**Kick-off: take-out robot for mid-size presses**

Moulding shops with horizontal presses of 260 to 320 t ask our dealers for a robot that takes out the moulding and the runner separately. We will build one: a five-axis Cartesian take-out robot, with one arm for the moulding and one for the runner. Plan for 300 a year.

What it must do:
- Carry 6 kg on the product arm, tool included, centred up to 50 mm from the tool's mounting face, and 1 kg on the runner arm.
- Lift the moulding upright from the mould and lay it flat.
- Reach the middle of the platen, and set down 1.35 m to the side of it.
- Travel 850 mm vertically, and 400 mm along the press axis with either arm. The arms need not have those 400 mm at the same time.
- Be in and out of the mould within 2.5 s on a 600 mm dip.

What it must fit:
- The fixed platen's top: four M12 screws at 170 x 300 mm, centred on the mould.
- Crane clearance: nothing higher than 1.5 m above that face.
- EUROMAP 67 press interface; 220 V single phase, 3.2 kVA at most; air at 0.6 MPa.
- Customers' tools: four M5 screws at 32 x 30 mm.

It runs behind the press's fence, in warm halls with some oil mist. Each robot comes with a floor stand, on which we and the dealers run it in. Robot and stand together weigh at most 280 kg. A dealer's fitter must be able to open the electrics with hand tools and leave them connected.

Factory cost: 9,000 euros with the stand.

We have turning, milling, routing, grinding, sheet metal, welding, coating and assembly in house. Our regular suppliers do forgings, mouldings, extrusions, castings of all kinds, gears, springs, rubber, circuit boards and heat treatment.

**Design reasoning**

**Staying under the crane**

The crane limit shapes the arms first. A one-piece arm must still fill its upper guide block when it is fully down. That block ends 694 mm above the platen, so with 850 mm of travel the raised arm would stand at 1,544 mm. That is too high. I make each arm in two stages that move 475 mm each, 950 mm at the hand. With the arms up, the highest point is the loop of the upright cable chain, about 1,360 mm above the platen.

A motor for the second stage would ride on the first and need its own cables. Instead, one motor on the slide drives the middle stage by rack and pinion. An endless belt runs round a pulley at each end of that stage. One run is clamped to the slide and the other to the inner stage, which therefore moves twice as far.

**Two arms on one beam**

Separate beams would let both arms use their full crosswise travel at once, which nobody asks for. They would also double beam, rails and belt. For the cost aim, both slides share one pair of 940 mm rails. Each has 490 mm while the other stands at its end. The controller keeps them apart, with bumpers between them.

A belt driven from the beam's end would move both slides together. So the belt lies still along the beam and each slide carries its own motor. Two idlers wrap the belt round half of a 24-tooth pulley. The drive's 600 N limit on 12 teeth is 50 N a tooth.

The crosswise beam is an aluminium box, 100 x 114 mm and 1,180 mm long. With the loaded product arm, about 31 kg, 777 mm out from the last carriage screws, it sags 304 x 777³ / (3 x 69,000 x 7.1 million) = 0.1 mm.

**The long traverse**

The traverse beam is 2,270 mm long and gives 1,600 mm of travel. The hands go from about 1,535 mm outside the middle of the platen to about 60 mm past it. Its aluminium section weighs 6,900 mm² x 2,270 mm x 2.7 g/cm³ = 42 kg. A 200 x 100 x 6 steel tube with two 40 x 10 bars for the rails would weigh about 75 kg and use up the whole mass allowance. The carriage group, about 125 kg, bends the beam 0.23 mm when it stands 675 mm beyond the base.

Four size 20 guide blocks carry the carriage. The crosswise overhang puts about 2 kN on the worst one, which is rated at over 25 kN static. The drive is again a motor on a fixed belt. Its 800 N limit gives 800 / 125 = 6.4 m/s², at 53 N on each of 15 teeth. A runaway at 1.5 m/s holds 140 J, and the motor adds 800 N x 35 mm = 28 J. A 180 J shock absorber stands at each end. The carriage meets the bumper after 35 of its 40 mm, when the absorber can have taken about 180 x 35 / 40 = 158 J. The other 10 J, and 4 J more from the motor, go into the last 5 mm, where the absorber can still take 22 J and the bumper helps it.

**Getting out of the mould in time**

I allow 10 kg for the middle stage and 10 kg for the inner stage with wrist and load. The belt doubles the second weight at the rack, so holding takes (10 + 2 x 10) x 9.81 = 294 N. A 400 W motor through a 5:1 reducer and a 24 mm pinion radius gives about 240 N after losses, which is too little. The product arm gets 750 W, for 450 N continuous and 1,350 N peak. A 600 mm dip in 0.6 s needs 3.3 m/s² at the middle stage, and 294 + 50 x 3.3 = 460 N in all. The runner arm needs about 200 N, so 400 W is enough there. Both arm motors have spring-applied brakes.

The strip move, 150 mm in 0.3 s, needs 31 kg x 6.7 m/s² = 207 N. The 400 W crosswise drives give 300 N continuous. At full crosswise thrust with the arm down, 10 kg at the tool puts about 2.3 kN on each of the inner stage's two guide blocks, 69 mm apart. Blocks of this size are rated at about 16 kN static.

A sixth servo could turn the wrist, but only two positions are needed, so an air cylinder is cheaper. A 40 mm bore at 0.6 MPa gives 754 N on a 15 mm lever, or 11 N m. The load needs 6 x 9.81 x 0.067 = 3.9 N m at rest, and 6.6 N m at the dip's 6.7 m/s². Two adjustable screws set the end positions. The runner gripper is a bought cylinder with toothed steel jaws, 48 N each.

**Making 300 a year**

Both beams, both arm stages and the wrist's flip plate are aluminium extrusions. For the beams and stages a die pays at hundreds of metres a year, and the section can include rail shoulders and screw ports. The traverse beam is longer than our mill's table, so its rail seats are ground.

The slides, pinion housings and crosswise motor brackets are sand-cast in A356, with draft and machining stock. The wrist body, with its 6 mm cheeks, is investment-cast. Base and stand are welded from laser-cut S235 plate and square tube. Covers and trays are bent sheet. The two end covers are vacuum-formed, because 600 a year don't justify an injection mould. Small aluminium blocks are milled; wheels and axles are turned. Guides, motors, reducers, belts, chains, valves and drives are bought.

**Cables, press signals and service**

Mains, press signals and air reach the control box on the carriage through one wide chain. Two chains behind the crosswise beam lead to the slides, and one upright chain serves each inner stage. From there the tubes run down inside the arm.

"Mould area free" must not depend on software. Sensors for both arms up, or for the carriage outside the press, close its contact without the controller. They are normally open, so a cut lead reads as unsafe. The valves stay live in a stop, so that nothing is dropped.

Assembly starts with stand, base and traverse beam, then carriage and crosswise beam. The slides go on from the beam's free end, runner arm first. The crosswise belt, arms, wrist, chains and electrics follow. For service the hood lifts off. The front panel stays behind with its pressure switches, and the hood's own leads are about 1 m long and lie folded under its roof, so it can be stood on the traverse beam beside the carriage while still connected.

**Check against the brief**

- Payload: met on paper for wrist, drives and guides; grip on the runner is to be tested.
- Upright to flat: met, by the 90-degree wrist.
- Reach: met, about 1,535 mm outside and 60 mm past the middle.
- Vertical travel: met, 950 mm with the tool face down. With the tool upright the controller holds the hand 100 mm lower, which leaves exactly 850 mm.
- Crosswise travel: met, 490 mm for either arm, not both at once.
- Time in the mould: planned as 0.6 + 0.5 + 0.2 + 0.3 + 0.6 = 2.2 s; to be tested.
- Height: met, about 1,360 mm with the arms up.
- Mass: estimated at 247 kg with the stand; to be weighed.
- Platen and tool screws: met, with four M12 clearance holes at 170 x 300 mm and four M5 threads at 32 x 30 mm.
- Press interface: the signals are provided; to be tested on a press.
- Supply: motors 2,700 W and the 24 V supply 120 W; the draw with losses is to be tested. At 85% efficiency the full ratings would draw 2,820 / 0.85 = 3,318 W, and still more in VA because of the drives' rectifiers, so the controller holds the five motors together to 1,500 W. With the 24 V supply, and 0.6 taken as the power factor, that draws (1,500 + 120) / (0.85 x 0.6) = 3,176 VA. This is only 24 VA inside the 3.2 kVA, on two assumed values, so it isn't shown; if the measured draw is higher, the 1,500 W must come down. In the dip the runner arm takes about 200 N to hold and 30 kg x 3.3 m/s² = 100 N to speed up. Both arms then need about 460 N x 1 m/s + 300 N x 1 m/s = 760 W, so the dip keeps its time; moves combined with the traverse may slow down. The wrist figures hold at 0.6 MPa.
- Opening the electrics: met. It takes screws only, and the hood then stands on its back panel on the traverse beam. From there the beacon is 0.67 m from its plug in a straight line, so leads that only let the hood lift clear would have to be unplugged. The earth, fan and beacon leads of about 1 m stay plugged in.
- Warm halls and oil mist: not shown. The box's fan has a filter mat, but the temperature inside is still to be calculated, and the EPDM grommets, which swell in oil, must become nitrile.
- Cost: not costed; the parts list must be priced against the 9,000 euros. The shared rails and belt, the air wrist and the common arm sections serve it.

Three weak spots remain. Only the controller and bumpers keep the slides apart. At 1.2 m/s the product arm holds 31 x 1.2² / 2 = 22 J, and whether the bumpers bear that has yet to be worked out. Beams and belts lie open, so the robot depends on the press's fence. The stand has none, so running in needs one round it, with the pendant hung outside and a gate switch that stops the robot; it takes floor space here and at the dealers. The stand is low: it puts the rails at working height, but the full arm stroke would end 103 mm below the floor, so the controller stops short there. To run in the whole stroke, the stand must be at least 103 mm taller, and more with a tool on. The stand must also be anchored, because the carriage at its outer end would tip it.

The model that follows doesn't have the stand's fence. Without it safe running in is not met, and that holds up the release, because every robot is run in on its stand. Still to be worked out are the fence's height and its distance from the arms' reach, how its gate switch joins the safety relay when there is no press, and whether each robot or each running-in place gets one, which decides what it adds to cost and mass.

design.py (build123d, millimetres) builds the pieces and their assembly, and ends with product, the parts list, where each made piece names the folder of its shop programs. Its other words: bodies: what moves as one, the first standing still; joins: how the copies of a body hold; joints: a tree, each at 0 in the pose drawn; stops: copies that meet at the end of a range; loops: pins that close a linkage; couples: gears, screws, belts and cables; cables: drawn only; order: each copy with the way it comes from, and how far; show: about six seconds of the product at work; stands: false if it is held, hung or bolted down; mounted: what a wall, door or bench holds; carries: the load of its use; yearly: how many are made in a year; spec: the ratings, loads, sizes and flows of such a product; drives: what moves each axis; tools: tool points with their payload. Part 1 of 5:

FILE: design.py
"""Five-axis take-out robot with two telescopic arms, for an injection press, on its test pedestal."""
import math
from collections import defaultdict, namedtuple
from contextlib import contextmanager

from build123d import *


RIGHT, LEFT, BACK, FRONT, UP, DOWN = (1, 0, 0), (-1, 0, 0), (0, 1, 0), (0, -1, 0), (0, 0, 1), (0, 0, -1)
CUT = Mode.SUBTRACT


def grid(first, second):
    return [(a, b) for a in first for b in second]


def both(half, middle=0):
    return middle - half, middle + half


def around(at, points):
    return [(at[0] + a, at[1] + b) for a, b in points]


def row(count, pitch, middle=0):
    return [middle + (k - (count - 1) / 2) * pitch for k in range(count)]


# Metric screws: ISO 261 pitch, tap drill, ISO 273 clearance, ISO 4762 head and key, counterbore
Metric = namedtuple("Metric", "pitch core clear head key seat")
METRIC = {3: Metric(0.5, 2.5, 3.4, 5.5, 2.5, 6.5), 4: Metric(0.7, 3.3, 4.5, 7, 3, 7.5), 5: Metric(0.8, 4.2, 5.5, 8.5, 4, 9.5), 6: Metric(1, 5, 6.6, 10, 5, 11),
          8: Metric(1.25, 6.8, 9, 13, 6, 14.5), 12: Metric(1.75, 10.2, 13.5, 18, 10, 20)}
SUNK = 0.4  # a counterbored head lies this far under the face
WASHER_M6 = 6.4, 12, 1.6  # ISO 7089
DRAFT, POCKET_DRAFT, CAST_R, CAST_WALL = 1.2, 1.6, 3, 4.5  # sand castings

# Pedestal and base
FLANGE_T = 15
PEDESTAL_FOOT, PEDESTAL_TOP = (320, 500), (240, 400)
TUBE_W, TUBE_WALL, TUBE_R, TUBE_L = 200, 6, 12, 520
ANCHORS = grid(both(135), both(225))
BASE_Z = TUBE_L + 2 * FLANGE_T
BASE_FOOT, BASE_BOLTS = (200, 350), grid(both(85), both(150))  # the face for the press's fixed platen
BASE_H, BASE_GAP, BASE_T, BASE_TOP_T = 318, 100, 5, 11  # the top is faced after welding
BASE_HEEL, BASE_NOSE, BASE_WEBS = 160, -620, both(135)
BEAM_BOLTS, BASE_CLAMPS = grid(both(73), row(4, 240, -230)), grid(both(73), both(240, -230))  # the second set holds the top while it is faced
INLET_AT, REGULATOR_AT = (-250, 225), (0, 250)  # on the base's side
INLET_SCREWS, REGULATOR_SCREWS = grid(both(88), [0]), grid(both(32), [0])
MAIN_SWITCH_AT, PENDANT, PENDANT_Z, PENDANT_STOP = (45, 0), (150, 230, 44), 220, (45, 200)  # the pendant's holder is on the pedestal's back; at a press it hangs outside the fence
HOLDER_T, HOLDER_H, HOLDER_SCREWS = 3, 50, grid(both(50), [140])

# Traverse beam; places along it count from its middle
BEAM_W, BEAM_H, BEAM_L, BEAM_Y = 190, 91, 2270, -505  # long enough for the hands to pass the middle of the base
BEAM_END, BEAM_ROOF, BEAM_SIDE, BEAM_SOLE = -BEAM_L / 2, 10, 8, 18
BEAM_Z = BASE_Z + FLANGE_T + BASE_H + BASE_TOP_T
BEAM_TOP = BEAM_Z + BEAM_H
Z_RAIL_X, Z_RAIL_L = 75, 2160
COVER_LAP, COVER_WALL, COVER_NOSE, COVER_CHIN, COVER_DRAFT = 20, 2.8, 66, 26, 3
COVER_AT, COVER_SCREWS = BEAM_END + COVER_LAP, grid(both(76), [-9])
BEAM_RIM, RIM_GAP, Z_RELIEF = 3, 1, (3, 1)
COVER_Z = BEAM_H + BEAM_RIM
EYE_BOLTS = grid(both(63), [BEAM_END + 33])
STOP_AT, STOP, STOP_BUMPER_Z = (-42, BEAM_END + 25), (20, 40, 43), 36
STOP_TAIL, STOP_SCREWS, STOP_DOWEL = (90, 26), grid([0], (51, 77)), (0, 20)  # the tail runs under the carriage and meets its shock absorber
TENSION_AT, TENSION, TENSION_SCREWS = BEAM_END + 35, (58, 20, 20), grid(both(22), [0])
Z_CLAMP_AT = BEAM_END + 75
Z_CLAMP_W, Z_FOOT_L, Z_FOOT_T, Z_LOCK_SLOT, Z_LOCK_SCREWS = 52, 25, 6, (14, METRIC[6].clear), grid([32], both(19))  # the belt clamp's slotted foot lies behind its shoe
TRAY_W, TRAY_L, TRAY_LIP, TRAY_Y = 124, 910, 22, -1000
TRAY_ARMS, TRAY_ARM_T, TRAY_ARM_W, TRAY_ARM_SCREWS, TRAY_SCREWS = row(3, 300), 4, 40, (30, 60), both(48)
SHEET, SKIN = 2, 1.5  # brackets and trays; covers
HARD_BEND, ALLOY_BEND = 2, 1.3  # inside radius in S355 and in 5052, in thicknesses

# Ball guides: HGH20CA on the traverse, EGH15CA elsewhere
Guide = namedtuple("Guide", "rail_w rail_h screw hole sink height width length body under holes thread")
G20 = Guide(20, 17.5, 5, 6, 8.5, 30, 44, 77.5, 50.5, 4.6, grid(both(18), both(16)), 6)
G15 = Guide(15, 12.5, 4, 4.5, 5.3, 24, 34, 57, 40, 4.5, grid(both(13), both(13)), 6)
RAIL_PITCH = 60
X_SEAT, BLOCK_SEAT, Y_SHOULDER, BLOCK_PLAY = 2, 1, (3, 2.5), 0.06  # rails and blocks lie on milled seats, against a milled edge

# AT5 belts, 25 wide, with their wheels and clamps
BELT_PITCH, BELT_W, BELT_T, BELT_TOOTH, BELT_CHANNEL = 5, 25, 1.5, 1.2, 1.6
TOOTH_TIP, TOOTH_FLANK, GROOVE_FLOOR, GROOVE_DEPTH = 2.5, 25, 2.7, 1.25  # AT5 to ISO 17396
Z_TEETH, X_TEETH, STAGE_TEETH = 30, 24, 32
PULLEY_D = {Z_TEETH: 46.5, X_TEETH: 37, STAGE_TEETH: 49.7}
PULLEY_W = 27
IDLER_D, IDLER_W, IDLER_RIM, IDLER_RIM_D, IDLER_GAP = 40, 29, 1.5, 42, 2
BELT_MID = IDLER_GAP + IDLER_W / 2
BEARING_BORE, BEARING_D, BEARING_W, BEARING_SEAT, BEARING_SPAN = 12, 28, 8, 27.98, 22  # 6001-2RS in N7 seats
AXLE_D, AXLE_SHOULDER, AXLE_BORE, AXLE_SHORT = 11.98, 16, 8.4, 0.2  # the axle ends short, so that its screw clamps the inner rings
AXLE_FOOT_D, AXLE_FOOT, AXLE_WASHER_T = 26, 1.5, 2.5
SPACER_BORE, SPACER_L = BEARING_BORE + 0.1, BEARING_SPAN - 2 * BEARING_W
FLANGE_SEAT, FLANGE_SPIGOT, FLANGE_D = 40, 40.09, 56
CLAMP_L, CLAMP_T, SHOE_T, CLAMP_GROOVES = 40, 8, 10, row(8, BELT_PITCH)
WIDE_CLAMP, NARROW_CLAMP = (44, grid(both(12.5), both(17))), (40, grid(both(12.5), both(16)))  # the screws pass beside the belt

# Servo motors and their 5:1 planetary reducers, by flange
Frame = namedtuple("Frame", "flange pilot circle screw motor_shaft length shaft shaft_l key hub washer")
F60 = Frame(60, 50, 70, 5, 14, 82, 14, 35, 5, 26, 19)
F80 = Frame(80, 70, 90, 6, 19, 100, 20, 40, 6, 34, 27)
MOTORS = {"400 W": (F60, 92), "400 W brake": (F60, 126), "750 W": (F80, 123), "750 W brake": (F80, 160)}
REDUCTION, SHAFT_SHOULDER, END_WASHER_T, HUB_SCREW_X = 5, 4, 2, 12.8

# Carriage; places on it count from its middle
CAR_Y, CAR_L, CAR_X, CAR_T = -1205, 430, (-100, 276), 15
CAR_WINDOW_X, CAR_WINDOWS = (132, 256), ((-192, -10), (10, 192))  # under the box
EXHAUST_AT, EXHAUST_THREAD, EXHAUST_STUD, EXHAUST_H = (266, -202), 10, 6, 20  # M10 x 1: the valves blow off under the carriage
CAR_Z = BEAM_TOP + G20.height - BLOCK_SEAT
DECK = CAR_Z + CAR_T
Z_BLOCKS, Z_SEAT_END = grid(both(Z_RAIL_X), both(167)), 112
Z_BLOCK_SCREWS, Z_BLOCK_GRIP = [(x + b, y + a) for x, y in Z_BLOCKS for a, b in G20.holes], 9.6
Z_DRIVE_Y, Z_RISE, Z_MOUNT_T, Z_EAR_H, Z_EAR_SCREWS = 115, 61, 16, 20, (-90, -78, 78, 90)
Z_DRIVE_Z = BEAM_TOP + CLAMP_T + BELT_T + IDLER_D / 2 + Z_RISE
Z_WINDOW, BELT_HOOD, BELT_HOOD_SCREWS = (-20, 69), ((83, 0), (64, 0), (36, 78)), grid([-4], both(76))
# The first sensor sees the strip while the carriage is outside the press. The second finds home at the strip's end; alone, on the strip or the dog, it is a limit.
Z_TRACK, Z_STRIP, Z_STRIP_AT, Z_STRIP_SCREWS = 45, (12, 500, 6), -510, grid([0], row(3, 220))
Z_SWITCHES, Z_DOG, SENSOR_L, SENSOR_GAP = grid([Z_TRACK], (42, 198)), (Z_TRACK, 1005), 50, 2
Z_SENSOR_TIP = BEAM_TOP + Z_STRIP[2] + SENSOR_GAP - DECK
# The carriage, 125 kg at 1.5 m/s, holds 140 J: an absorber stops it with about 5 kN, and the bumper takes the last 5 mm.
ABSORBER_AT, ABSORBER_D, ABSORBER_L, ABSORBER_STROKE, ABSORBER_CAP = (-41, -14), 20, 110, 40, 12
ABSORBER_HOLDER, ABSORBER_THREAD, ABSORBER_SCREWS = (28, 150), 28, grid([0], both(12))

# Crosswise beam; places on it count from its face and its middle height
CROSS_X, CROSS_FACE, CROSS_D, CROSS_H = (-1084, 96), -1288, 100, 114
CROSS_THICK, CROSS_THIN = 12, 8
CROSS_Z = DECK + CROSS_H / 2
X_RAIL_Z, X_RAIL_L, X_RAIL_X = both(42), 940, -598
CROSS_BOLTS, CROSS_DOWELS = grid(row(3, 80), (32, 72)), grid(both(40), [52])
DOWEL_D, DOWEL_L, DOWEL_TIGHT, DOWEL_SLIP = 10, 24, 9.97, 10.02
CROSS_LIFTING_EYE = (-1000, 25)  # on the back; its sling keeps the robot level on the crane
CROSS_CAP_SCREWS, CROSS_CAP_T, CROSS_EYE = grid((9, 92), (-48, 49)), 3, (-1015, -19)
END_BAR_W, END_BAR_D, END_BAR_SCREWS, END_BUMPER = 14, 36, both(40), (-28, 12)
ROOT_T, ROOT_TIP, ROOT_EDGE, ROOT_ARM = 18, -200, -107, 23
ROOT_SCREWS, ROOT_BOLTS, ROOT_BUMPER = [(-137, 10), *grid((-50, 60), both(26))], grid(both(80), [-ROOT_T / 2]), (-176, -12)
X_BELT_Y, X_CLAMP_T, X_CAP_T, X_CLAMPS = 21, 13.5, 4, (-1005, -55)  # the belt lies flat, teeth down, on a strip between its clamps
X_STRIP, X_STRIP_T, X_STRIP_SCREWS = (-980, -80), 12, grid(row(5, 210, -530), [6])
POST, POST_GAP, POST_SCREWS, X_TENSION_Z = (18, 40, 18), 6, both(13), 6.5
X_POST = X_CLAMPS[0] - CLAMP_L / 2 - POST_GAP - POST[0] / 2
X_LOCK_SLOT = 10, METRIC[4].clear  # in the clamp at the tip, under its cap
X_CLAMP_SCREWS = [screw for x in X_CLAMPS for screw in around((x, 0), NARROW_CLAMP[1])]
X_RISE, X_MOUNT_T, X_DRIVE_U = 2.5, 12, 56
X_DRIVE_Z = CROSS_H / 2 + X_CLAMP_T + BELT_T + IDLER_D / 2 + X_RISE
X_TRACK, X_HOMES = 89, (-1005, -297)  # a dog on the beam's top for each slide's home sensor
X_DOGS = grid(X_HOMES, [X_TRACK])
X_SENSOR_TIP = CROSS_H / 2 + 5 + SENSOR_GAP  # over a dog's head
CROSS_TRAY_X, CROSS_TRAY_D, CROSS_TRAY_SCREWS = (-1070, -110), 195, grid(row(5, 220, -590), [-25])

# Arms: u runs outward from the middle of the inner stage; heights on a slide count from the crosswise beam's middle
Arm = namedtuple("Arm", "n side x motor inner_l")
PRODUCT_ARM, RUNNER_ARM = Arm(1, -1, -697, "750 W brake", 790), Arm(2, 1, -289, "400 W brake", 760)
SLIDE_T, SLIDE_BACK, SLIDE_FOOT, SLIDE_SHOULDER, SLIDE_TOP = 12, CROSS_FACE + X_SEAT - G15.height + BLOCK_SEAT, -78, 165, 209  # the middle stage's bumpers meet foot and shoulder before a block reaches a rail stop
SLIDE_HEEL, SLIDE_STOP = 83, (100, -22)  # the runner arm's slide meets the orange bumper above its heel
SLIDE_WING = (190, 124)  # on the product arm's slide: it meets the end bar's bumper and holds the chain arm
POCKET_DEPTH, FRONT_POCKETS, BACK_POCKETS, WING_POCKET = 5.5, [((26, 120), (68, 118)), ((72, 94), (-16, 5))], [((112, 137), (38, 60)), ((30, 50), (-89, -67))], ((152, 184), (28, 100))
SLIDE_EDGE, SLIDE_BUMPER = -21, (-SLIDE_T / 2, 70)  # the slides meet on their bumpers
X_BLOCKS, Y_BLOCKS = grid((-1, 62), X_RAIL_Z), (0, 129)
X_BLOCK_SCREWS = [(u + a, z + b) for u, z in X_BLOCKS for a, b in G15.holes]
Y_BLOCK_SCREWS = [(a, z + b) for z in Y_BLOCKS for a, b in G15.holes]
MODULE, PINION_TEETH, BACKLASH, PINION_FACE = 1.5, 32, 0.1, (-40.5, -16)
RACK_W, RACK_TEETH, RACK_U, RACK_SCREW_U, RACK_SCREWS = 18, 120, 70, 75, row(8, 56)  # still in mesh with either bumper crushed flat
RACK_L, RACK_LINE = RACK_TEETH * math.pi * MODULE, RACK_W - MODULE
PINION_R = MODULE * PINION_TEETH / 2
PINION_AT, Y_SWITCH, Y_SWITCH_OUT, SWITCH_LUG = (RACK_U + RACK_LINE + PINION_R, 166), (40, -104), 4, 15
FLAG_W, FLAG_H, FLAG_SCREWS = 26, 66, grid(both(7), [15])  # the sensor sees the flag over the top 60 of the stage's stroke
TUBE_CLIP_AT, TUBE_CLIP_EYE = (92, -SLIDE_T / 2), 13
X_MOUNT_FACE = CROSS_FACE + X_BELT_Y + BELT_MID - SLIDE_BACK
X_MOUNT_BACK, X_MOUNT_WEB, X_MOUNT_U, X_MOUNT_Z = X_MOUNT_FACE + X_MOUNT_T, 8, (-23, 64), (72, 222)
X_LEG, X_LEG_AT, X_LEG_PITCH = (68, 20), (42, 170), 48  # the motor bracket stands on the slide's back by one leg
X_MOUNT_SCREWS, X_SWITCH_Y = around(X_LEG_AT, grid([0], both(X_LEG_PITCH / 2))), CROSS_FACE + X_TRACK - SLIDE_BACK
CHAIN_ARM_T, CHAIN_ARM_W, CHAIN_ARM_FOOT, CHAIN_ARM_SCREWS = 5, 44, 34, grid(both(13), [25])
CHAIN_ARMS = {1: (162, 0, 89), 2: (2, X_MOUNT_BACK, 106)}  # the middle of each chain arm's heel
HOUSING_U, HOUSING_Z, HOUSING_D, HOUSING_SCREWS, HOUSING_BOSS = (84, 145), (5, 179), 86, [(101, 19), (133, 27), (133, 82)], 6.5
HOUSING_FRONT, PINION_ROOM, PINION_ROOM_D, RACK_WAY = -SLIDE_T - HOUSING_D, 29, 35, 26  # behind its front the housing rises over the pinion
OUTER_T, OUTER_HOLES = 3, grid([124], (127, 166, 205))
OUTER_TAB_Y, OUTER_TAB_Z, OUTER_SCREWS = -60, (114, 177), [(-69, 128), (-69, 162), (-84, 145)]  # the bracket's tab lies in the housing's side
MID_L, MID_D, MID_Z, MID_BOX, MID_EDGE = 760, 48, 1268, (-28, 22), 80
RACK_Z = CROSS_Z + PINION_AT[1] + 25.5 * math.pi * MODULE - MID_Z  # a gap faces the pinion
MID_WEB, MID_FIN, MID_LAND, MID_NOTCH = 5, 6, 8, 64
MID_GROOVES, MID_GROOVE = both(8), (1.2, 3)
MID_Y = SLIDE_BACK - SLIDE_T + BLOCK_SEAT - G15.height - MID_D / 2
MID_PORTS, MID_PLATE_T, MID_BUMPER = grid((-22.5, 16.5), both(18.5)), 10, (0, 54)
Y_RAIL_L, REAR_RAIL_Z, FRONT_RAIL_Z = 700, 20, -5
RAIL_STOPS = grid([-3], both(362, FRONT_RAIL_Z))
STAGE_BELT_U, STAGE_PULLEYS, STAGE_COLLAR, STAGE_COLLAR_D, AXLE_SLOT = 46, both(347.5), 8, 28, (15, 9)
STAGE_GAP = STAGE_BELT_U - IDLER_W / 2 - MID_BOX[1]
JACK_U, NUT_PLATE = MID_BOX[1] + STAGE_COLLAR / 2, (30, 22, 10)
CARRIER_W, CARRIER_T = 44, 23.2
ANCHOR_T, ANCHOR_THROUGH, ANCHOR_TAPPED = CARRIER_T - BLOCK_SEAT, NARROW_CLAMP[1][::3], NARROW_CLAMP[1][1:3]
ARM_COVER_U, ARM_COVER_Y, ARM_COVER_SCREW_U, ARM_COVER_SCREW_Y = 34, -88, 46, -45
INNER_W, INNER_D, INNER_TOP = 54, 35, 1610  # heights on an inner stage count from its top
INNER_SIDE, INNER_FRONT, INNER_REAR, INNER_PORTS = 6, 3, 5, grid(both(22), both(12.5))
INNER_Y = MID_Y - MID_D / 2 - G15.height - INNER_D / 2
INNER_BLOCKS = (-135, -204)
INNER_FLUTES, INNER_FLUTE = row(4, 7), (2, 0.3)  # radius and depth
INNER_BLOCK_SCREWS = [(a, z + b) for z in INNER_BLOCKS for a, b in G15.holes]
UPPER_EYE, LOWER_EYE, EYE_L = -157, 46, 56  # the lower one counts from the foot
WIDE_EYE, NARROW_EYE, EYE_R = 34, 27, 12
CARRIER_Z, CARRIER_SCREWS, CARRIER_LEG = -170, both(11), 10
INNER_BRACKET_SCREWS, BRACKET_FRONT = grid([0], (-95, -228)), -1530

# Wrist and gripper; places count from the middle of the inner stage's foot
WRIST_AHEAD = 3  # the wrist stands so far forward, to pass the middle stage's rail
WRIST_GAP, CHEEK_T, CHEEK_LEFT, HEAD_FLANGE, HEAD_W, HEAD_H, FORK, FORK_ROOF = 48, 6, -22, 10, 34, 32, 12.8, 13
PIVOT, CRANK, PIVOT_D, PIVOT_BOSS = (-20, -156), 15, 10, 10.5
PIN_D, PIN_L, PIN_SEAT, BUSH_D, BUSH_L, BUSH_SEAT = 8, 45, 7.97, 12, 12, 11.97
FLIP_PLAY, PIVOT_SHANK, PIVOT_HEAD, CLIP_GROOVE, ROD_EYE_BORE = 0.2, 9.96, 16, (8, 1.05), 8.07  # the groove takes a DIN 6799 8 clip
PIVOT_GRIP = WRIST_GAP + 2 * CHEEK_T + FLIP_PLAY
PIVOT_TIP = PIVOT_GRIP + 3.5
CHEEK_WINDOW_AT, CHEEK_WINDOW, CHEEK_RECESS = (-9.5, -99), (35, 7), 2.5
CHEEK_GROOVE, CHEEK_RIB, CHEEK_SHIELD, CHEEK_NECK = ((-15, -4), (-146, -64)), (-4, 3), ((-3, 13), (-91, -63)), ((6, -134), (15, -108))
CRANK_PIN = (PIVOT[0] + CRANK, PIVOT[1] + CRANK)
CYLINDER_PIN, CYLINDER_BORE, CYLINDER_D, CYLINDER_BODY, ROD_EYE_L, ROD_EYE_T = (CRANK_PIN[0], -22), 40, 44, (-86, -14), 22, 12
FITTING_SCREWS = grid((-11, 1), [-42])
# The cylinder has 2.5 of stroke to spare at each end, so the air presses the flip plate on a stop screw: its lug at 0 degrees, its tail at 90.
CYLINDER_STROKE, PISTON, FLIP_LUG, FLIP_TAIL = 35, (-39, -29), 7, -25
STOP_BAR_X, STOP_BAR_H, STOP_BAR_Z, STOP_SCREW_Y, STOP_SCREW_L = (CHEEK_LEFT - PIVOT[0], 6), 14, 20, 10, 16  # from the pivot
TOOL_FACE, TOOL_WALL, FLIP_SIDE, FLIP_TOP, FLIP_RIB = -17, 5, 33, 17, 23
TOOL_HOLES = grid((-16, 16), both(15))  # four M5 for the suction tool
FITTING_Z, FITTINGS = -60, grid(row(3, 13, -12), [-15])
GRIPPER_PLATE_T, GRIPPER_SEAT, GRIPPER_AT, GRIPPER, GRIPPER_SCREWS = 14, 4, (-12, -8), (33, 68, 19), grid(both(11.5), [8])
GRIPPER_TOP, GRIPPER_PORTS = GRIPPER_SEAT - GRIPPER_PLATE_T, grid([-10], (-7, 3))  # its tubes come down inside the stage
JAW_W, JAW_L, JAW_T, JAW_FOOT, JAW_OPEN, JAW_SCREWS, FINGER_DROP = 12, 14, 6, 4, 12, grid([0], (10, 16)), 3
JAW_TEETH, JAW_PITCH, JAW_TOOTH = 3, 4, 1.8  # rows of pyramids that bite into the warm sprue
BOOT_X, BOOT_Z, BOOT_DROP, BOOT_OUT = {1: 13, 2: -11}, 9, {1: -14, 2: 18}, {1: 28, 2: 44}
TUBE_TIE = (-15, -46.5, 14)

# Energy chains; a link's pins lie one pitch apart
CHAIN_H, CHAIN_END_L, CHAIN_END_H, CHAIN_END_SCREW, STAY_PITCH = 35, 25, 38, 18, 25
ChainSize = namedtuple("ChainSize", "name width pitch radius sag bent")  # radius and sag: how far its stops let it bend, forward and back; bent: the joints in its loop
NARROW, WIDE = ChainSize("Chain", 52, 25, 50, -2, 8), ChainSize("Wide chain", 78, 50, 90, -1, 6)
Chain = namedtuple("Chain", "name size fixed moving start along across first last")  # first, last: straight links before and after the bend


def chain_span(size):
    return size.pitch / math.tan(math.pi / 2 / size.bent)


def chain_flex(size):
    """How far a link bends until it lies on its stop."""
    return round(2 * math.degrees(math.asin(size.pitch / 2 / size.radius)), 1)


def chain_screws(size, middle=0):
    return both(size.width / 2 - 5, middle)


# Control box; places count from the carriage's middle and its top
BOX_X, BOX_H, BOX_CHAMFER, BOX_ROUND, BOX_SOFT = (-80, 310), 286, 87, 18, 12
FLOOR_T, FLOOR_X, FLOOR_SCREWS = 4, 100, grid([117], (-190, -80, 35, 188))
HOOD_FOOT_SCREWS, HOOD_SIDE_SCREWS = grid([-91], (-202, -120, 205)), grid(row(3, 170), [16])
FRONT_LIP, FRONT_FOOT, FRONT_SCREW_Y, CLINCH_HOLE = 22, 48, 13, 5.4
FRONT_FOOT_SCREWS, FRONT_TOP_SCREWS, FRONT_SIDE_SCREW = grid((30, 48), [FRONT_FOOT - 8]), grid((60, 250), [FRONT_SCREW_Y]), (FRONT_SCREW_Y, 100)  # from the box's face
ENTRY_X, ENTRY_Y, ENTRY_Z, ENTRY_H, ENTRY_SCREWS = (-96, -81), (19, 196), 21, 46, grid([-88.5], (45, 135))
GAUGES, GAUGE_W, BLANK_AT, BLANK_D, NOTCH = grid((-48, -2), (18, 53)), 30, (-20, 105), 22, (130, 230, 47)
FAN_AT, FAN_W, FAN_T, FAN_SCREWS = (-145, 146), 120, 25, grid(both(52.5), both(52.5))
BEACON_AT, BEACON_D, BEACON_SCREWS = (239, 115), 72, grid(both(24), [0])
PARTITION_X, PARTITION_Y, PARTITION_H, PARTITION_T, PARTITION_TOE, PARTITION_EYE, PARTITION_EYE_D = 104, (-209, 53), 235, 5, 132, (-118, 36), 13
DRIVES = {"Y1": (50, -180), "X1": (40, -127), "Y2": (40, -79), "X2": (40, -31), "Z": (50, 22)}  # width and place
DRIVE_Z, DRIVE_D, DRIVE_SCREWS = 143, 135, both(81)
BOARD, BOARD_AT, BOARD_HOLES, BOARD_LIFT = (120, 90, 1.6), (-143, 168), grid(both(55), both(40)), 8
BOARD_PLUGS = {"X1 sensor": (-42, 37), "X2 sensor": (-30, 37), "Y1 sensor": (-18, 37), "Y2 sensor": (-6, 37), "Z sensor 1": (6, 37), "Z sensor 2": (18, 37), "switches": (37, 37), "Y1 hand": (-53, 15), "Y2 hand": (53, 15),
               "controller": (0, -1), "stop": (-49, -2), "interlock": (-32, -2), "Y1 brake": (-42, -37), "Y2 brake": (-28, -37), "contactor": (-14, -37), "fan": (-1, -37), "beacon": (9, -37), "valves": (24, -37), "supply": (42, -37)}
INTERLOCK, INTERLOCK_X, INTERLOCK_HOLES = (80, 100, 1.6), 12, grid(both(35), both(45))  # on the crosswise beam, inside the box
INTERLOCK_PLUGS = {"press": (0, 41), "controller": (0, -41), "sensors": (33, -24)}
CONTROLLER_AT, CONTROLLER_SCREWS, CONTROLLER_FOOT = (-15, 168), grid(both(58), [0]), 3.5
REAR_WALL, DIN_AT, DIN_SPAN, DIN_SCREWS = 208, (201, 190), (-119, 96), grid(both(80), [0])
SWITCHGEAR = {"Safety relay": (22.5, 99, 105, -106), "Power supply": (40, 125, 105, -73), "Contactor": (45, 77, 85, -29), "Mains filter": (45, 90, 65, 17), "Breaker": (36, 82, 70, 59), "Earth terminal": (16, 55, 42, 86)}
MANIFOLD_AT, MANIFOLD_SCREWS = (0, -135), grid(both(44), [0])
EJECTORS, EJECTOR_SCREWS, EJECTOR_H = grid([-160], (45, 80)), grid(both(25), [0]), 15.5
BOX_EARTH, BASE_EARTH, HOOD_EARTH, FRONT_EARTH = (287, 186), (-125, 200), (280, 150), (293, 45)
RESISTOR, RESISTOR_AT, RESISTOR_SCREWS = (60, 165, 30), (265, -45), grid([0], both(88))

Z_CHAIN = Chain("Z chain", WIDE, "frame", "carriage", (176, -687, DECK + FLOOR_T + CHAIN_END_H / 2 - chain_span(WIDE)), FRONT, UP, 16, 2)
X_CHAINS = {n: Chain(f"X{n} chain", NARROW, "carriage", f"slide {n}", (*start, CROSS_Z + CHAIN_ARMS[n][2] - CHAIN_END_H / 2 - chain_span(NARROW)), LEFT, UP, *straight)
            for n, start, straight in ((1, (-1005, -1100), (8, 10)), (2, (-655, -1030), (3, 17)))}
Y_CHAIN_U, Y_CHAIN_Y, Y_CHAIN_Z = (CHAIN_END_H - INNER_W) / 2 + chain_span(NARROW), -1494, 1340
OUTER_WEB = Y_CHAIN_U + CHAIN_END_H / 2 + OUTER_T
Y_CHAINS = {a.n: Chain(f"Y{a.n} chain", NARROW, f"slide {a.n}", f"inner stage {a.n}", (a.x + a.side * Y_CHAIN_U, Y_CHAIN_Y, Y_CHAIN_Z), UP, (-a.side, 0, 0), 16, 9) for a in (PRODUCT_ARM, RUNNER_ARM)}
TRAY_Z, CROSS_TRAY_Z = (c.start[2] - CHAIN_END_H / 2 - SHEET for c in (Z_CHAIN, X_CHAINS[1]))
CHAIN_SPACER_T = CHAIN_ARMS[2][2] - CHAIN_ARMS[1][2]

# The controller keeps the two slides apart, and on the low test pedestal it stops the arms short of the floor.
# While the wrist is not face down it holds Y1 at FLIPPED_TOP or lower, where an upright tool 300 tall clears the arm cover.
# It holds the five motors together to 1500 W, so that the robot draws at most 3.2 kVA.
# Beams and belts lie open: the robot works behind the press's fence.
Z_RANGE, X_RANGES, STAGE_RANGE, FLIPPED_TOP = [-100, 1500], {1: [-160, 330], 2: [-490, 0]}, [-375, 100], 50


def chain_seats(chain):
    """The middle of the screw row of a chain's fixed end and of its moving end."""
    start, along = Vector(chain.start), Vector(chain.along)
    end = start + along * chain.size.pitch * (chain.first - chain.last) + Vector(chain.across) * chain_span(chain.size)
    return start - along * CHAIN_END_SCREW, end - along * CHAIN_END_SCREW


def bolt_square(frame, at=(0, 0)):
    half = frame.circle / 2 * math.cos(math.radians(45))
    return grid(both(half, at[0]), both(half, at[1]))


def rail_holes(length, middle=0):
    return row(math.ceil(length / RAIL_PITCH), RAIL_PITCH, middle)


def idler_places(teeth, rise):
    return grid(both(PULLEY_D[teeth] / 2 + BELT_T + IDLER_D / 2), [-rise])


# ---------------------------------------------------------------- features

def spots(way, level, points):
    """Places on the face that looks along way at that level; a point is the other two coordinates."""
    k = [abs(v) for v in way].index(1)
    return [Plane((*p[:k], level, *p[k:]), x_dir=BACK if k == 0 else RIGHT, z_dir=way).location for p in points]


def block(x, y, z, mode=Mode.ADD):
    with Locations((min(x), min(y), min(z))):
        Box(abs(x[1] - x[0]), abs(y[1] - y[0]), abs(z[1] - z[0]), align=Align.MIN, mode=mode)


def rod(d, z, mode=Mode.ADD, way=UP, at=((0, 0),)):
    """Cylinders between two levels along RIGHT, BACK or UP."""
    with Locations(*spots(way, sum(z) / 2, at)):
        Cylinder(d / 2, abs(z[1] - z[0]), mode=mode)


def drill(places, d, depth):
    with Locations(*places):
        Cylinder(d / 2, depth, align=(Align.CENTER, Align.CENTER, Align.MAX), mode=CUT)


def clear(places, size, depth):
    drill(places, METRIC[size].clear, depth)


def counterbore(places, size, depth, deeper=0):
    clear(places, size, depth)
    drill(places, METRIC[size].seat, size + SUNK + deeper)


def tap(places, size, depth, blind=False):
    drill(places, size, depth)
    if blind:
        drill(places, METRIC[size].core, depth + 2 * METRIC[size].pitch)


def lead_in(places, d, size=0.5):
    with Locations(*places):
        Cone(d / 2, d / 2 + size, size, align=(Align.CENTER, Align.CENTER, Align.MAX), mode=CUT)


def seat(places, d, depth):
    """A reamed hole with a lead-in, for a pin or a bush."""
    drill(places, d, depth)
    lead_in(places, d)


def countersink(places, size):
    with Locations(*places):
        CounterSinkHole(METRIC[size].clear / 2, 1.12 * size, counter_sink_angle=90)


def outline(*corners):
    """A polygon; a corner's third number is its radius."""
    with BuildSketch() as sketch:
        Polygon(*[c[:2] for c in corners], align=None)
        for c in corners:
            if len(c) > 2:
                fillet(sketch.vertices().sort_by_distance((*c[:2], 0))[0], c[2])
    return sketch.sketch


def panel(a, b, r):
    return outline((a[0], b[0], r), (a[1], b[0], r), (a[1], b[1], r), (a[0], b[1], r))


def slots(points, length, width, angle=0):
    with BuildSketch() as sketch:
        with Locations(*points):
            SlotOverall(length, width, rotation=angle)
    return sketch.sketch


def belt_tooth(tip, height):
    """The corners of an AT5 tooth or groove that hangs under the line z = 0."""
    root = tip / 2 + height * math.tan(math.radians(TOOTH_FLANK))
    return (-root, 0), (-tip / 2, -height), (tip / 2, -height), (root, 0)


def hexagon(across_flats):
    with BuildSketch() as sketch:
        RegularPolygon(across_flats / 2, 6, major_radius=False)
    return sketch.sketch


def folded(t, *corners):
    """The section of a bent sheet that lies left of the line; a corner's third number is its inside radius, else t."""
    ways = [(Vector(b[:2]) - Vector(a[:2])).normalized() for a, b in zip(corners, corners[1:])]
    near, far = [], []
    for c, a, b in zip(corners, ways[:1] + ways, ways + ways[-1:]):
        other = Vector(c[:2]) + Vector(-a.Y - b.Y, a.X + b.X) * (t / (1 + a.dot(b)))
        r, turn = c[2] if len(c) > 2 else t, a.cross(b).Z
        near.append((*c[:2], r + t * (turn > 0)) if turn else c[:2])
        far.append((other.X, other.Y, r + t * (turn < 0)) if turn else (other.X, other.Y))
    return outline(*near, *far[::-1])


def prism(sketch, way, span, mode=Mode.ADD):
    """Extrudes a sketch between two levels along RIGHT (y, z), BACK (x, z) or UP (x, y)."""
    plane = {RIGHT: Plane.YZ.offset(min(span)), BACK: Plane.XZ.offset(-min(span)), UP: Plane.XY.offset(min(span))}[way]
    extrude(plane * sketch, abs(span[1] - span[0]), dir=way, mode=mode)


def turned(*corners, mode=Mode.ADD):
    """Revolves a profile of (radius, z) about z."""
    revolve(Plane.XZ * outline(*corners), Axis.Z, mode=mode)


def drafted(sketch, span, angle, r=0):
    """A cast body or pocket: a sketch of (x, z) that tapers from one level along y to another, where r rounds it."""
    with BuildPart() as p:
        extrude(Plane.XZ * sketch, abs(span[1] - span[0]), taper=angle)
        if r:
            fillet(p.faces().sort_by(Axis.Y)[0].edges(), r)
        if span[1] > span[0]:
            mirror(about=Plane.XZ, mode=Mode.REPLACE)
    return Pos(0, span[0], 0) * p.part


def cored(at, bore):
    """The cast hole for a bore."""
    with BuildSketch() as sketch:
        with Locations(at):
            Circle(bore / 2 - 3)
    return sketch.sketch


def handed(side):
    if side < 0:
        mirror(about=Plane.YZ, mode=Mode.REPLACE)


# ---------------------------------------------------------------- pedestal, base and traverse

def make_pedestal_foot():
    with BuildPart() as p:
        prism(panel(both(PEDESTAL_FOOT[0] / 2), both(PEDESTAL_FOOT[1] / 2), 5), UP, (0, FLANGE_T))
        drill(spots(UP, FLANGE_T, ANCHORS), 15, FLANGE_T)
        prism(slots(grid(both(128), (-30, 170)), 26, 16), UP, (0, FLANGE_T), CUT)
    return p.part


def make_pedestal_tube():
    with BuildPart() as p:
        with BuildSketch():
            RectangleRounded(TUBE_W, TUBE_W, TUBE_R)
            RectangleRounded(TUBE_W - 2 * TUBE_WALL, TUBE_W - 2 * TUBE_WALL, TUBE_R - TUBE_WALL, mode=CUT)
        extrude(amount=TUBE_L)
        tap(spots(BACK, TUBE_W / 2, around((0, PENDANT_Z), HOLDER_SCREWS)), 4, TUBE_WALL)
    return p.part


def make_pedestal_top():
    with BuildPart() as p:
        with BuildSketch():
            RectangleRounded(*PEDESTAL_TOP, 5)
            RectangleRounded(170, 170, 10, mode=CUT)
        extrude(amount=FLANGE_T)
        tap(spots(UP, FLANGE_T, BASE_BOLTS), 12, FLANGE_T)
    return p.part


def make_base_foot():
    with BuildPart() as p:
        with BuildSketch():
            RectangleRounded(*BASE_FOOT, 8)
            RectangleRounded(70, 220, 20, mode=CUT)
        extrude(amount=FLANGE_T)
        clear(spots(UP, FLANGE_T, BASE_BOLTS), 12, FLANGE_T)
    return p.part


def make_base_side():
    with BuildPart() as p:
        prism(outline((-BASE_HEEL, 0), (BASE_HEEL, 0), (BASE_HEEL, BASE_H), (BASE_NOSE, BASE_H), (BASE_NOSE, BASE_H - 40, 10), (-BASE_HEEL, 70, 40)), RIGHT, (0, BASE_T))
        drill(spots(RIGHT, BASE_T, [(-440, 260)]), 50, BASE_T)
        tap(spots(RIGHT, BASE_T, around(INLET_AT, INLET_SCREWS) + around(REGULATOR_AT, REGULATOR_SCREWS)), 5, BASE_T)
        tap(spots(RIGHT, BASE_T, [BASE_EARTH]), 4, BASE_T)
    return p.part


def make_base_web():
    with BuildPart() as p:
        block(both(BASE_GAP / 2), both(BASE_T / 2), (0, BASE_H))
        prism(slots([(0, BASE_H / 2)], 180, 44, 90), BACK, both(BASE_T / 2), CUT)
    return p.part


def make_base_top():
    with BuildPart() as p:
        prism(panel(both(BEAM_W / 2), (BASE_NOSE - 10, BASE_HEEL + 10), 8), UP, (0, BASE_TOP_T))
        prism(slots(grid([0], row(3, 250, -250)), 210, 76, 90), UP, (0, BASE_TOP_T), CUT)
        clear(spots(UP, BASE_TOP_T, BEAM_BOLTS), 12, BASE_TOP_T)
        clear(spots(UP, BASE_TOP_T, BASE_CLAMPS), 6, BASE_TOP_T)
    return p.part


def traverse_section():
    """Three cells under a top with two rims. The left rail is the master and lies against its rim; the right one is set from it."""
    # no mill here is long enough to skim the seats and the left rim: they are ground
    edge = Z_RAIL_X + G20.rail_w / 2
    with BuildSketch() as s:
        add(panel(both(BEAM_W / 2), (0, BEAM_H + BEAM_RIM), 4))
        add(panel(both(28), (BEAM_ROOF, BEAM_H - BEAM_ROOF), 2), mode=CUT)
        for x in (36, BEAM_W / 2 - BEAM_SIDE), (BEAM_SIDE - BEAM_W / 2, -36):
            add(panel(x, (BEAM_SOLE, BEAM_H - BEAM_ROOF), 1), mode=CUT)
        with Locations((-edge, BEAM_H)):
            Rectangle(2 * edge + RIM_GAP, BEAM_RIM, align=Align.MIN, mode=CUT)
            Rectangle(*Z_RELIEF, align=(Align.MIN, Align.MAX), mode=CUT)
    return s.sketch


def at_both_ends(points):
    return [(way * x, way * y) for way in (1, -1) for x, y in points]


def at_both_stops(points):
    return [(x, way * y) for way in (1, -1) for x, y in around(STOP_AT, points)]


def make_traverse_beam():
    with BuildPart() as p:
        prism(traverse_section(), BACK, both(BEAM_L / 2))
        tap(spots(UP, BEAM_H, grid(both(Z_RAIL_X), rail_holes(Z_RAIL_L))), G20.screw, BEAM_ROOF)
        tap(spots(UP, BEAM_H, at_both_ends(around((0, TENSION_AT), TENSION_SCREWS)) + [Z_DOG]), 6, BEAM_ROOF)
        tap(spots(UP, BEAM_H, at_both_ends([(across, Z_CLAMP_AT + along) for along, across in Z_LOCK_SCREWS])), 6, BEAM_ROOF)
        tap(spots(UP, BEAM_H, at_both_ends(EYE_BOLTS) + at_both_stops(STOP_SCREWS)), 8, BEAM_ROOF)
        seat(spots(UP, BEAM_H, at_both_stops([STOP_DOWEL])), DOWEL_SLIP, BEAM_ROOF)
        tap(spots(UP, BEAM_H, at_both_ends(around((0, COVER_AT), COVER_SCREWS))), 5, BEAM_ROOF)
        tap(spots(UP, BEAM_H, around((Z_TRACK, Z_STRIP_AT), Z_STRIP_SCREWS)), 4, BEAM_ROOF)
        tap(spots(DOWN, 0, around((0, -BEAM_Y), BEAM_BOLTS)), 12, BEAM_SOLE)
        tap(spots(RIGHT, BEAM_W / 2, around((TRAY_Y - BEAM_Y, 0), grid(TRAY_ARMS, TRAY_ARM_SCREWS))), 5, BEAM_SIDE)
    return p.part


def end_cover_body(grow, mouth=0):
    """The room inside the end cover, grown by a wall: a round nose over a face that leans back."""
    slope = math.tan(math.radians(COVER_DRAFT))
    half, low, nose, chin = BEAM_W / 2 + 1.5 + grow, -10 - grow, COVER_NOSE + 1.5 * grow, COVER_CHIN + 0.65 * grow
    with BuildPart() as p:
        prism(outline((mouth, low - 2 * mouth * slope), (mouth, COVER_Z + grow), (-nose, COVER_Z + grow, 18 + grow), (-chin, low + 2 * chin * slope, 5 + grow)), RIGHT, both(half + 5))
        prism(outline((-half - mouth * slope, mouth), (nose * slope - half, -nose), (half - nose * slope, -nose), (half + mouth * slope, mouth)), UP, (-20, BEAM_H + 20), Mode.INTERSECT)
        sides = p.faces().sort_by(Axis.X)
        fillet([e for f in (sides[0], sides[-1]) for e in f.edges() if e.center().Y < mouth - 1], 3.5 + grow)
    return p.part


def make_end_cover():
    with BuildPart() as p:
        add(end_cover_body(COVER_WALL))
        add(end_cover_body(0, 1), mode=CUT)
        split(bisect_by=Plane(Pos(0, 0, COVER_Z + COVER_WALL) * Rot(90 - COVER_DRAFT, 0, 0)))  # trimmed square to the draw
        clear(spots(UP, COVER_Z + COVER_WALL, COVER_SCREWS), 5, COVER_WALL)
    return p.part


def make_stop_block():
    with BuildPart() as p:
        prism(panel(both(STOP[0] / 2), (0, STOP_TAIL[0]), 1), UP, (0, STOP[2]))
        block(both(STOP[0] / 2), (STOP[1], STOP_TAIL[0]), (STOP_TAIL[1], STOP[2]), CUT)
        counterbore(spots(UP, STOP_TAIL[1], STOP_SCREWS), 8, STOP_TAIL[1])
        seat(spots(DOWN, 0, [STOP_DOWEL]), DOWEL_TIGHT, DOWEL_L - BEAM_ROOF + 2)
        tap(spots(BACK, STOP[1], [(0, STOP_BUMPER_Z)]), 5, 10, blind=True)
    return p.part


def make_sensor_strip():
    with BuildPart() as p:
        block(both(Z_STRIP[0] / 2), both(Z_STRIP[1] / 2), (0, Z_STRIP[2]))
        countersink(spots(UP, Z_STRIP[2], Z_STRIP_SCREWS), 4)
    return p.part


def make_tension_block():
    with BuildPart() as p:
        prism(panel(both(TENSION[0] / 2), both(TENSION[1] / 2), 1), UP, (0, TENSION[2]))
        clear(spots(UP, TENSION[2], TENSION_SCREWS), 6, TENSION[2])
        clear(spots(FRONT, -TENSION[1] / 2, [(0, CLAMP_T + BELT_T + SHOE_T / 2)]), 6, TENSION[1])
    return p.part


def clamp_section(t):
    grooves = [corner for x in CLAMP_GROOVES for corner in around((x, 0), belt_tooth(GROOVE_FLOOR, GROOVE_DEPTH))]
    return outline((-CLAMP_L / 2, 0), *grooves, (CLAMP_L / 2, 0), (CLAMP_L / 2, -t, 1), (-CLAMP_L / 2, -t, 1))


def toothed_clamp(kind, hole, t=CLAMP_T):
    """Grips eight teeth of a belt that runs along x on z = 0."""
    width, screws = kind
    with BuildPart() as p:
        prism(clamp_section(t), BACK, both(width / 2))
        hole(spots(DOWN, -t, screws), 4, t)
    return p.part


def make_z_belt_clamp():
    """Once the belt is tight, two screws through the slots of its foot lock it to the beam."""
    heel, toe, top = CLAMP_L / 2 - 1, CLAMP_L / 2 + Z_FOOT_L, Z_FOOT_T - CLAMP_T
    with BuildPart() as p:
        add(toothed_clamp((Z_CLAMP_W, WIDE_CLAMP[1]), tap))
        prism(outline((heel, -CLAMP_T), (toe, -CLAMP_T, 1), (toe, top), (heel, top)), BACK, both(Z_CLAMP_W / 2))
        prism(slots(Z_LOCK_SCREWS, *Z_LOCK_SLOT), UP, (-CLAMP_T, top), CUT)
    return p.part


def make_z_belt_shoe():
    """Lies on the belt's back; the tensioning screw draws it along -x."""
    width, screws = WIDE_CLAMP
    with BuildPart() as p:
        prism(panel(both(CLAMP_L / 2), both(width / 2), 1), UP, (0, SHOE_T))
        clear(spots(UP, SHOE_T, screws), 4, SHOE_T)
        tap(spots(LEFT, -CLAMP_L / 2, [(0, SHOE_T / 2)]), 6, 20, blind=True)
    return p.part


def make_x_belt_clamp():
    """The tensioning screw draws it along -x under its cap; then the cap's four screws, which pass through its slots, lock it to the crosswise beam."""
    width, screws = NARROW_CLAMP
    with BuildPart() as p:
        prism(clamp_section(X_CLAMP_T), BACK, both(width / 2))
        prism(slots(screws, *X_LOCK_SLOT), UP, (-X_CLAMP_T, 0), CUT)
        tap(spots(LEFT, -CLAMP_L / 2, [(0, X_TENSION_Z - X_CLAMP_T)]), 6, 20, blind=True)
    return p.part


def make_x_root_clamp():
    return toothed_clamp(NARROW_CLAMP, clear, X_CLAMP_T)


def make_x_belt_cap():
    width, screws = NARROW_CLAMP
    with BuildPart() as p:
        prism(panel(both(CLAMP_L / 2), both(width / 2), 1), UP, (0, X_CAP_T))
        clear(spots(UP, X_CAP_T, screws), 4, X_CAP_T)
    return p.part


def make_x_belt_strip():
    """Carries the crosswise belt, so that it can't flap between the slides."""
    with BuildPart() as p:
        block(X_STRIP, both(BELT_W / 2), (0, X_STRIP_T))
        countersink(spots(UP, X_STRIP_T, X_STRIP_SCREWS), 4)
    return p.part


def make_stage_belt_clamp():
    return toothed_clamp(NARROW_CLAMP, clear)


def make_traverse_tray():
    with BuildPart() as p:
        prism(folded(SHEET, (-TRAY_W / 2, TRAY_LIP), (-TRAY_W / 2, 0), (TRAY_W / 2, 0), (TRAY_W / 2, TRAY_LIP)), BACK, both(TRAY_L / 2))
        clear(spots(UP, SHEET, grid(TRAY_SCREWS, TRAY_ARMS) + grid(chain_screws(WIDE), [chain_seats(Z_CHAIN)[0].Y - TRAY_Y])), 4, SHEET)
    return p.part


def make_tray_arm():
    low, middle = TRAY_Z - TRAY_ARM_T - BEAM_Z, Z_CHAIN.start[0] - BEAM_W / 2
    with BuildPart() as p:
        prism(folded(TRAY_ARM_T, (0, TRAY_ARM_SCREWS[1] + 12), (0, low, HARD_BEND * TRAY_ARM_T), (middle + TRAY_W / 2, low)), BACK, both(TRAY_ARM_W / 2))
        clear(spots(RIGHT, TRAY_ARM_T, grid([0], TRAY_ARM_SCREWS)), 5, TRAY_ARM_T)
        tap(spots(DOWN, low, around((middle, 0), grid(TRAY_SCREWS, [0]))), 4, TRAY_ARM_T)
    return p.part


# ---------------------------------------------------------------- wheels

def pulley_section(teeth):
    r = PULLEY_D[teeth] / 2
    with BuildSketch() as s:
        Circle(r)
        with PolarLocations(0, teeth):
            Polygon(*[(r + z, a) for a, z in belt_tooth(GROOVE_FLOOR, GROOVE_DEPTH)[::-1]], align=None, mode=CUT)
    return s.sketch

def pinion_section():
    """Involute teeth, 20 degrees; a tooth stands on +x."""
    pressure = math.radians(20)
    base, root, tip = PINION_R * math.cos(pressure), PINION_R - 1.25 * MODULE, PINION_R + MODULE + 0.2

    def flank(r, way):
        roll = math.acos(min(base / r, 1))
        half = (math.pi * MODULE / 2 + BACKLASH) / (2 * PINION_R) + math.tan(roll) - roll - math.tan(pressure) + pressure
        return r * math.cos(half), way * r * math.sin(half)

    with BuildSketch() as gap:
        with BuildLine():
            Polyline(flank(base, 1), flank(root, 1), flank(root, -1), flank(base, -1))
            for way in (1, -1):
                ThreePointArc(flank(base, way), flank(PINION_R, way), flank(tip, way))
            Line(flank(tip, 1), flank(tip, -1))
        make_face()
    with BuildSketch() as s:
        Circle(PINION_R + MODULE)
        with PolarLocations(0, PINION_TEETH, 180 / PINION_TEETH):
            add(gap.sketch, mode=CUT)
    return s.sketch


def drive_wheel(frame, face, section):
    """Keyed on a reducer's shaft and drawn against its shoulder; z = 0 is the reducer's face."""
    floor = -frame.shaft_l - 0.5
    with BuildPart() as p:
        prism(section, UP, face)
        rod(frame.hub, (face[1], -SHAFT_SHOULDER))
        rod(frame.shaft, (face[0], 0), CUT)
        lead_in(spots(UP, -SHAFT_SHOULDER, [(0, 0)]), frame.shaft)
        if face[0] < floor:
            rod(frame.washer + 2, (face[0], floor), CUT)
        block((0, keyway_top(frame)), both(frame.key / 2), (face[0], 0), CUT)  # DIN 6885
    return p.part


def keyway_top(frame):
    return frame.shaft / 2 + frame.key / 2 - 0.2


def pulley_face(mount_t):
    return both(PULLEY_W / 2, -mount_t - BELT_MID)


def make_z_pulley():
    return drive_wheel(F80, pulley_face(Z_MOUNT_T), pulley_section(Z_TEETH))


def make_x_pulley():
    return drive_wheel(F60, pulley_face(X_MOUNT_T), pulley_section(X_TEETH))


def make_y1_pinion():
    return drive_wheel(F80, PINION_FACE, pinion_section())


def make_y2_pinion():
    return drive_wheel(F60, PINION_FACE, pinion_section())


def bearing_seats():
    """Two 6001 seats either side of a shoulder; the outer one is deep enough to hide the axle's screw."""
    rod(BEARING_D - 3, (0, IDLER_W), CUT)
    rod(BEARING_SEAT, (0, BEARING_W), CUT)
    rod(BEARING_SEAT, (BEARING_SPAN - BEARING_W, IDLER_W), CUT)
    lead_in(spots(DOWN, 0, [(0, 0)]) + spots(UP, IDLER_W, [(0, 0)]), BEARING_SEAT)


def make_idler():
    with BuildPart() as p:
        rod(IDLER_RIM_D, (0, IDLER_W))
        turned((IDLER_D / 2, IDLER_RIM), (IDLER_D, IDLER_RIM), (IDLER_D, IDLER_W - IDLER_RIM), (IDLER_D / 2, IDLER_W - IDLER_RIM), mode=CUT)
        bearing_seats()
    return p.part


def make_stage_pulley():
    with BuildPart() as p:
        prism(pulley_section(STAGE_TEETH), UP, (IDLER_RIM, IDLER_W - IDLER_RIM))
        rod(FLANGE_SPIGOT, (0, IDLER_W))
        bearing_seats()
    return p.part


def make_pulley_flange():
    with BuildPart() as p:
        rod(FLANGE_D, (0, IDLER_RIM))
        rod(FLANGE_SEAT, (0, IDLER_RIM), CUT)
    return p.part


def axle(gap, foot_d, foot):
    bore, r, shoulder, top = AXLE_BORE / 2, AXLE_D / 2, AXLE_SHOULDER / 2, gap + BEARING_SPAN - AXLE_SHORT
    turned((bore, 0), (foot_d / 2, 0), (foot_d / 2, foot), (shoulder, foot), (shoulder, gap), (r, gap), (r, top - 0.5), (r - 0.5, top), (bore, top))


def make_bearing_spacer():
    with BuildPart() as p:
        rod(AXLE_SHOULDER, (0, SPACER_L))
        rod(SPACER_BORE, (0, SPACER_L), CUT)
    return p.part


def make_idler_axle():
    with BuildPart() as p:
        axle(IDLER_GAP, AXLE_FOOT_D, AXLE_FOOT)
    return p.part


def make_stage_axle():
    """Its collar takes the screw that tensions the doubling belt."""
    with BuildPart() as p:
        axle(STAGE_GAP, STAGE_COLLAR_D, STAGE_COLLAR)
        tap(spots(RIGHT, STAGE_COLLAR_D / 2, [(0, STAGE_COLLAR / 2)]), 4, 12)
    return p.part


def make_nut_plate():
    """Slides inside the middle stage, whose walls keep it from turning."""
    with BuildPart() as p:
        block(both(NUT_PLATE[0] / 2), both(NUT_PLATE[1] / 2), (0, NUT_PLATE[2]))
        tap(spots(DOWN, 0, [(0, 0)]), 8, NUT_PLATE[2])
    return p.part


# ---------------------------------------------------------------- carriage and crosswise beam

def on_carriage(points):
    return around((0, CROSS_FACE - CAR_Y), points)


def carriage_blank():
    with BuildPart() as p:
        prism(panel(CAR_X, both(CAR_L / 2), 2), UP, (0, CAR_T))
        prism(panel((Z_WINDOW[0], BELT_MID + Z_MOUNT_T + 1), both(Z_WINDOW[1], Z_DRIVE_Y), 6), UP, (0, CAR_T), CUT)
        for y in CAR_WINDOWS:
            prism(panel(CAR_WINDOW_X, y, 12), UP, (0, CAR_T), CUT)
    return p.part


def make_carriage_plate():
    with BuildPart() as p:
        add(carriage_blank())
        for x, way in grid(((CAR_X[0] - 10, G20.width / 2 - Z_RAIL_X), both(G20.width / 2 + 1, Z_RAIL_X)), (-1, 1)):  # the master rail's blocks lie against the edge of their seats
            prism(panel(x, sorted((way * Z_SEAT_END, way * CAR_L)), 6), UP, (0, BLOCK_SEAT), CUT)
        clear(spots(UP, CAR_T, Z_BLOCK_SCREWS), 5, CAR_T)
        drill(spots(UP, CAR_T, Z_BLOCK_SCREWS), METRIC[5].seat, CAR_T - Z_BLOCK_GRIP)
        counterbore(spots(DOWN, 0, on_carriage(CROSS_BOLTS + ROOT_BOLTS)), 8, CAR_T)
        seat(spots(UP, CAR_T, on_carriage(CROSS_DOWELS)), DOWEL_TIGHT, CAR_T)
        tap(spots(DOWN, 0, around((ABSORBER_AT[0], 0), ABSORBER_SCREWS)), 8, CAR_T)
        tap(spots(UP, CAR_T, around((0, Z_DRIVE_Y), BELT_HOOD_SCREWS)), 4, CAR_T)
        tap(spots(UP, CAR_T, around((BELT_MID + Z_MOUNT_T / 2, Z_DRIVE_Y), grid([0], Z_EAR_SCREWS))), 6, CAR_T)
        tap(spots(UP, CAR_T, FLOOR_SCREWS + HOOD_FOOT_SCREWS + around((0, -CAR_L / 2), FRONT_FOOT_SCREWS) + around(MANIFOLD_AT, MANIFOLD_SCREWS) + ENTRY_SCREWS), 5, CAR_T)
        tap(spots(UP, CAR_T, Z_SWITCHES), 12, CAR_T)  # M12 x 1
        tap(spots(UP, CAR_T, [EXHAUST_AT]), EXHAUST_THREAD, CAR_T)
        clear(spots(UP, CAR_T, around(RESISTOR_AT, RESISTOR_SCREWS)), 5, CAR_T)  # room for the tips of the resistor's screws
    return p.part


def make_absorber_holder():
    """Hangs under the carriage plate, with a shock absorber in each end."""
    half, end = ABSORBER_HOLDER[0] / 2, ABSORBER_HOLDER[1] / 2
    ends = spots(FRONT, -end, [(0, 0)]) + spots(BACK, end, [(0, 0)])
    with BuildPart() as p:
        block(both(half), both(end), both(half))
        drill(ends, ABSORBER_D, ABSORBER_THREAD)  # M20 x 1.5
        drill(ends, ABSORBER_D - 1.5, ABSORBER_THREAD + 4)
        counterbore(spots(DOWN, -half, ABSORBER_SCREWS), 8, 2 * half)
    return p.part


def make_belt_hood():
    """Butts on the traverse motor's mount, and shuts pulley, belt and their window off from the electrics."""
    (foot, _), (low, _), (high, top) = BELT_HOOD
    end = Z_WINDOW[0]
    with BuildPart() as p:
        prism(folded(SKIN, (-foot, 0), (-low, 0), (-high, top), (high, top), (low, 0), (foot, 0)), RIGHT, (end, BELT_MID - 0.5))
        block((end, end + 3), both(high - 3), (top, top + SKIN), CUT)
        prism(folded(SKIN, (end - 0.5, top - 5), (end - 0.5, top), (end + 3, top)), BACK, both(high - 5))
        prism(outline((-low, 0.5), (low, 0.5), (high + 2, top - 3), (-high - 2, top - 3)), RIGHT, (end - 0.5 - SKIN, end - 0.5))
        clear(spots(DOWN, 0, BELT_HOOD_SCREWS), 4, SKIN)
    return p.part


def reducer_seat(frame, t, teeth, rise):
    rod(frame.pilot, (0, t), CUT)
    lead_in(spots(UP, t, [(0, 0)]), frame.pilot)
    counterbore(spots(DOWN, 0, bolt_square(frame)), frame.screw, t)
    tap(spots(DOWN, 0, idler_places(teeth, rise)), 8, t)


def make_z_motor_mount():
    """Hangs through the carriage plate by two ears."""
    deck, low = DECK - Z_DRIVE_Z, -Z_RISE - 12
    half = [(56, low, 5), (56, deck, 5.5), (97, deck), (97, deck + Z_EAR_H, 2), (60, deck + Z_EAR_H, 6), (44, 44, 8)]
    with BuildPart() as p:
        prism(outline(*half, *[(-c[0], *c[1:]) for c in half[::-1]]), UP, (0, Z_MOUNT_T))
        reducer_seat(F80, Z_MOUNT_T, Z_TEETH, Z_RISE)
        clear(spots(BACK, deck + Z_EAR_H, grid(Z_EAR_SCREWS, [Z_MOUNT_T / 2])), 6, Z_EAR_H)
    return p.part


def x_seats():
    """The upper rail is the master and stands on the edge of its seat; the lower one is set from it."""
    return X_RAIL_Z[0], X_RAIL_Z[1] + 0.5


def crosswise_section():
    y, z, c = (CROSS_THICK, CROSS_D - CROSS_THIN), (CROSS_THICK - CROSS_H / 2, CROSS_H / 2 - CROSS_THIN), 12
    with BuildSketch() as s:
        add(panel((0, CROSS_D), both(CROSS_H / 2), 2))
        add(outline((y[0] + c, z[0]), (y[1] - c, z[0]), (y[1], z[0] + c), (y[1], z[1] - c), (y[1] - c, z[1]), (y[0] + c, z[1]), (y[0], z[1] - c), (y[0], z[0] + c)), mode=CUT)
        with Locations(*grid([0], x_seats())):
            Rectangle(2 * X_SEAT, G15.rail_w + 1, mode=CUT)
    return s.sketch
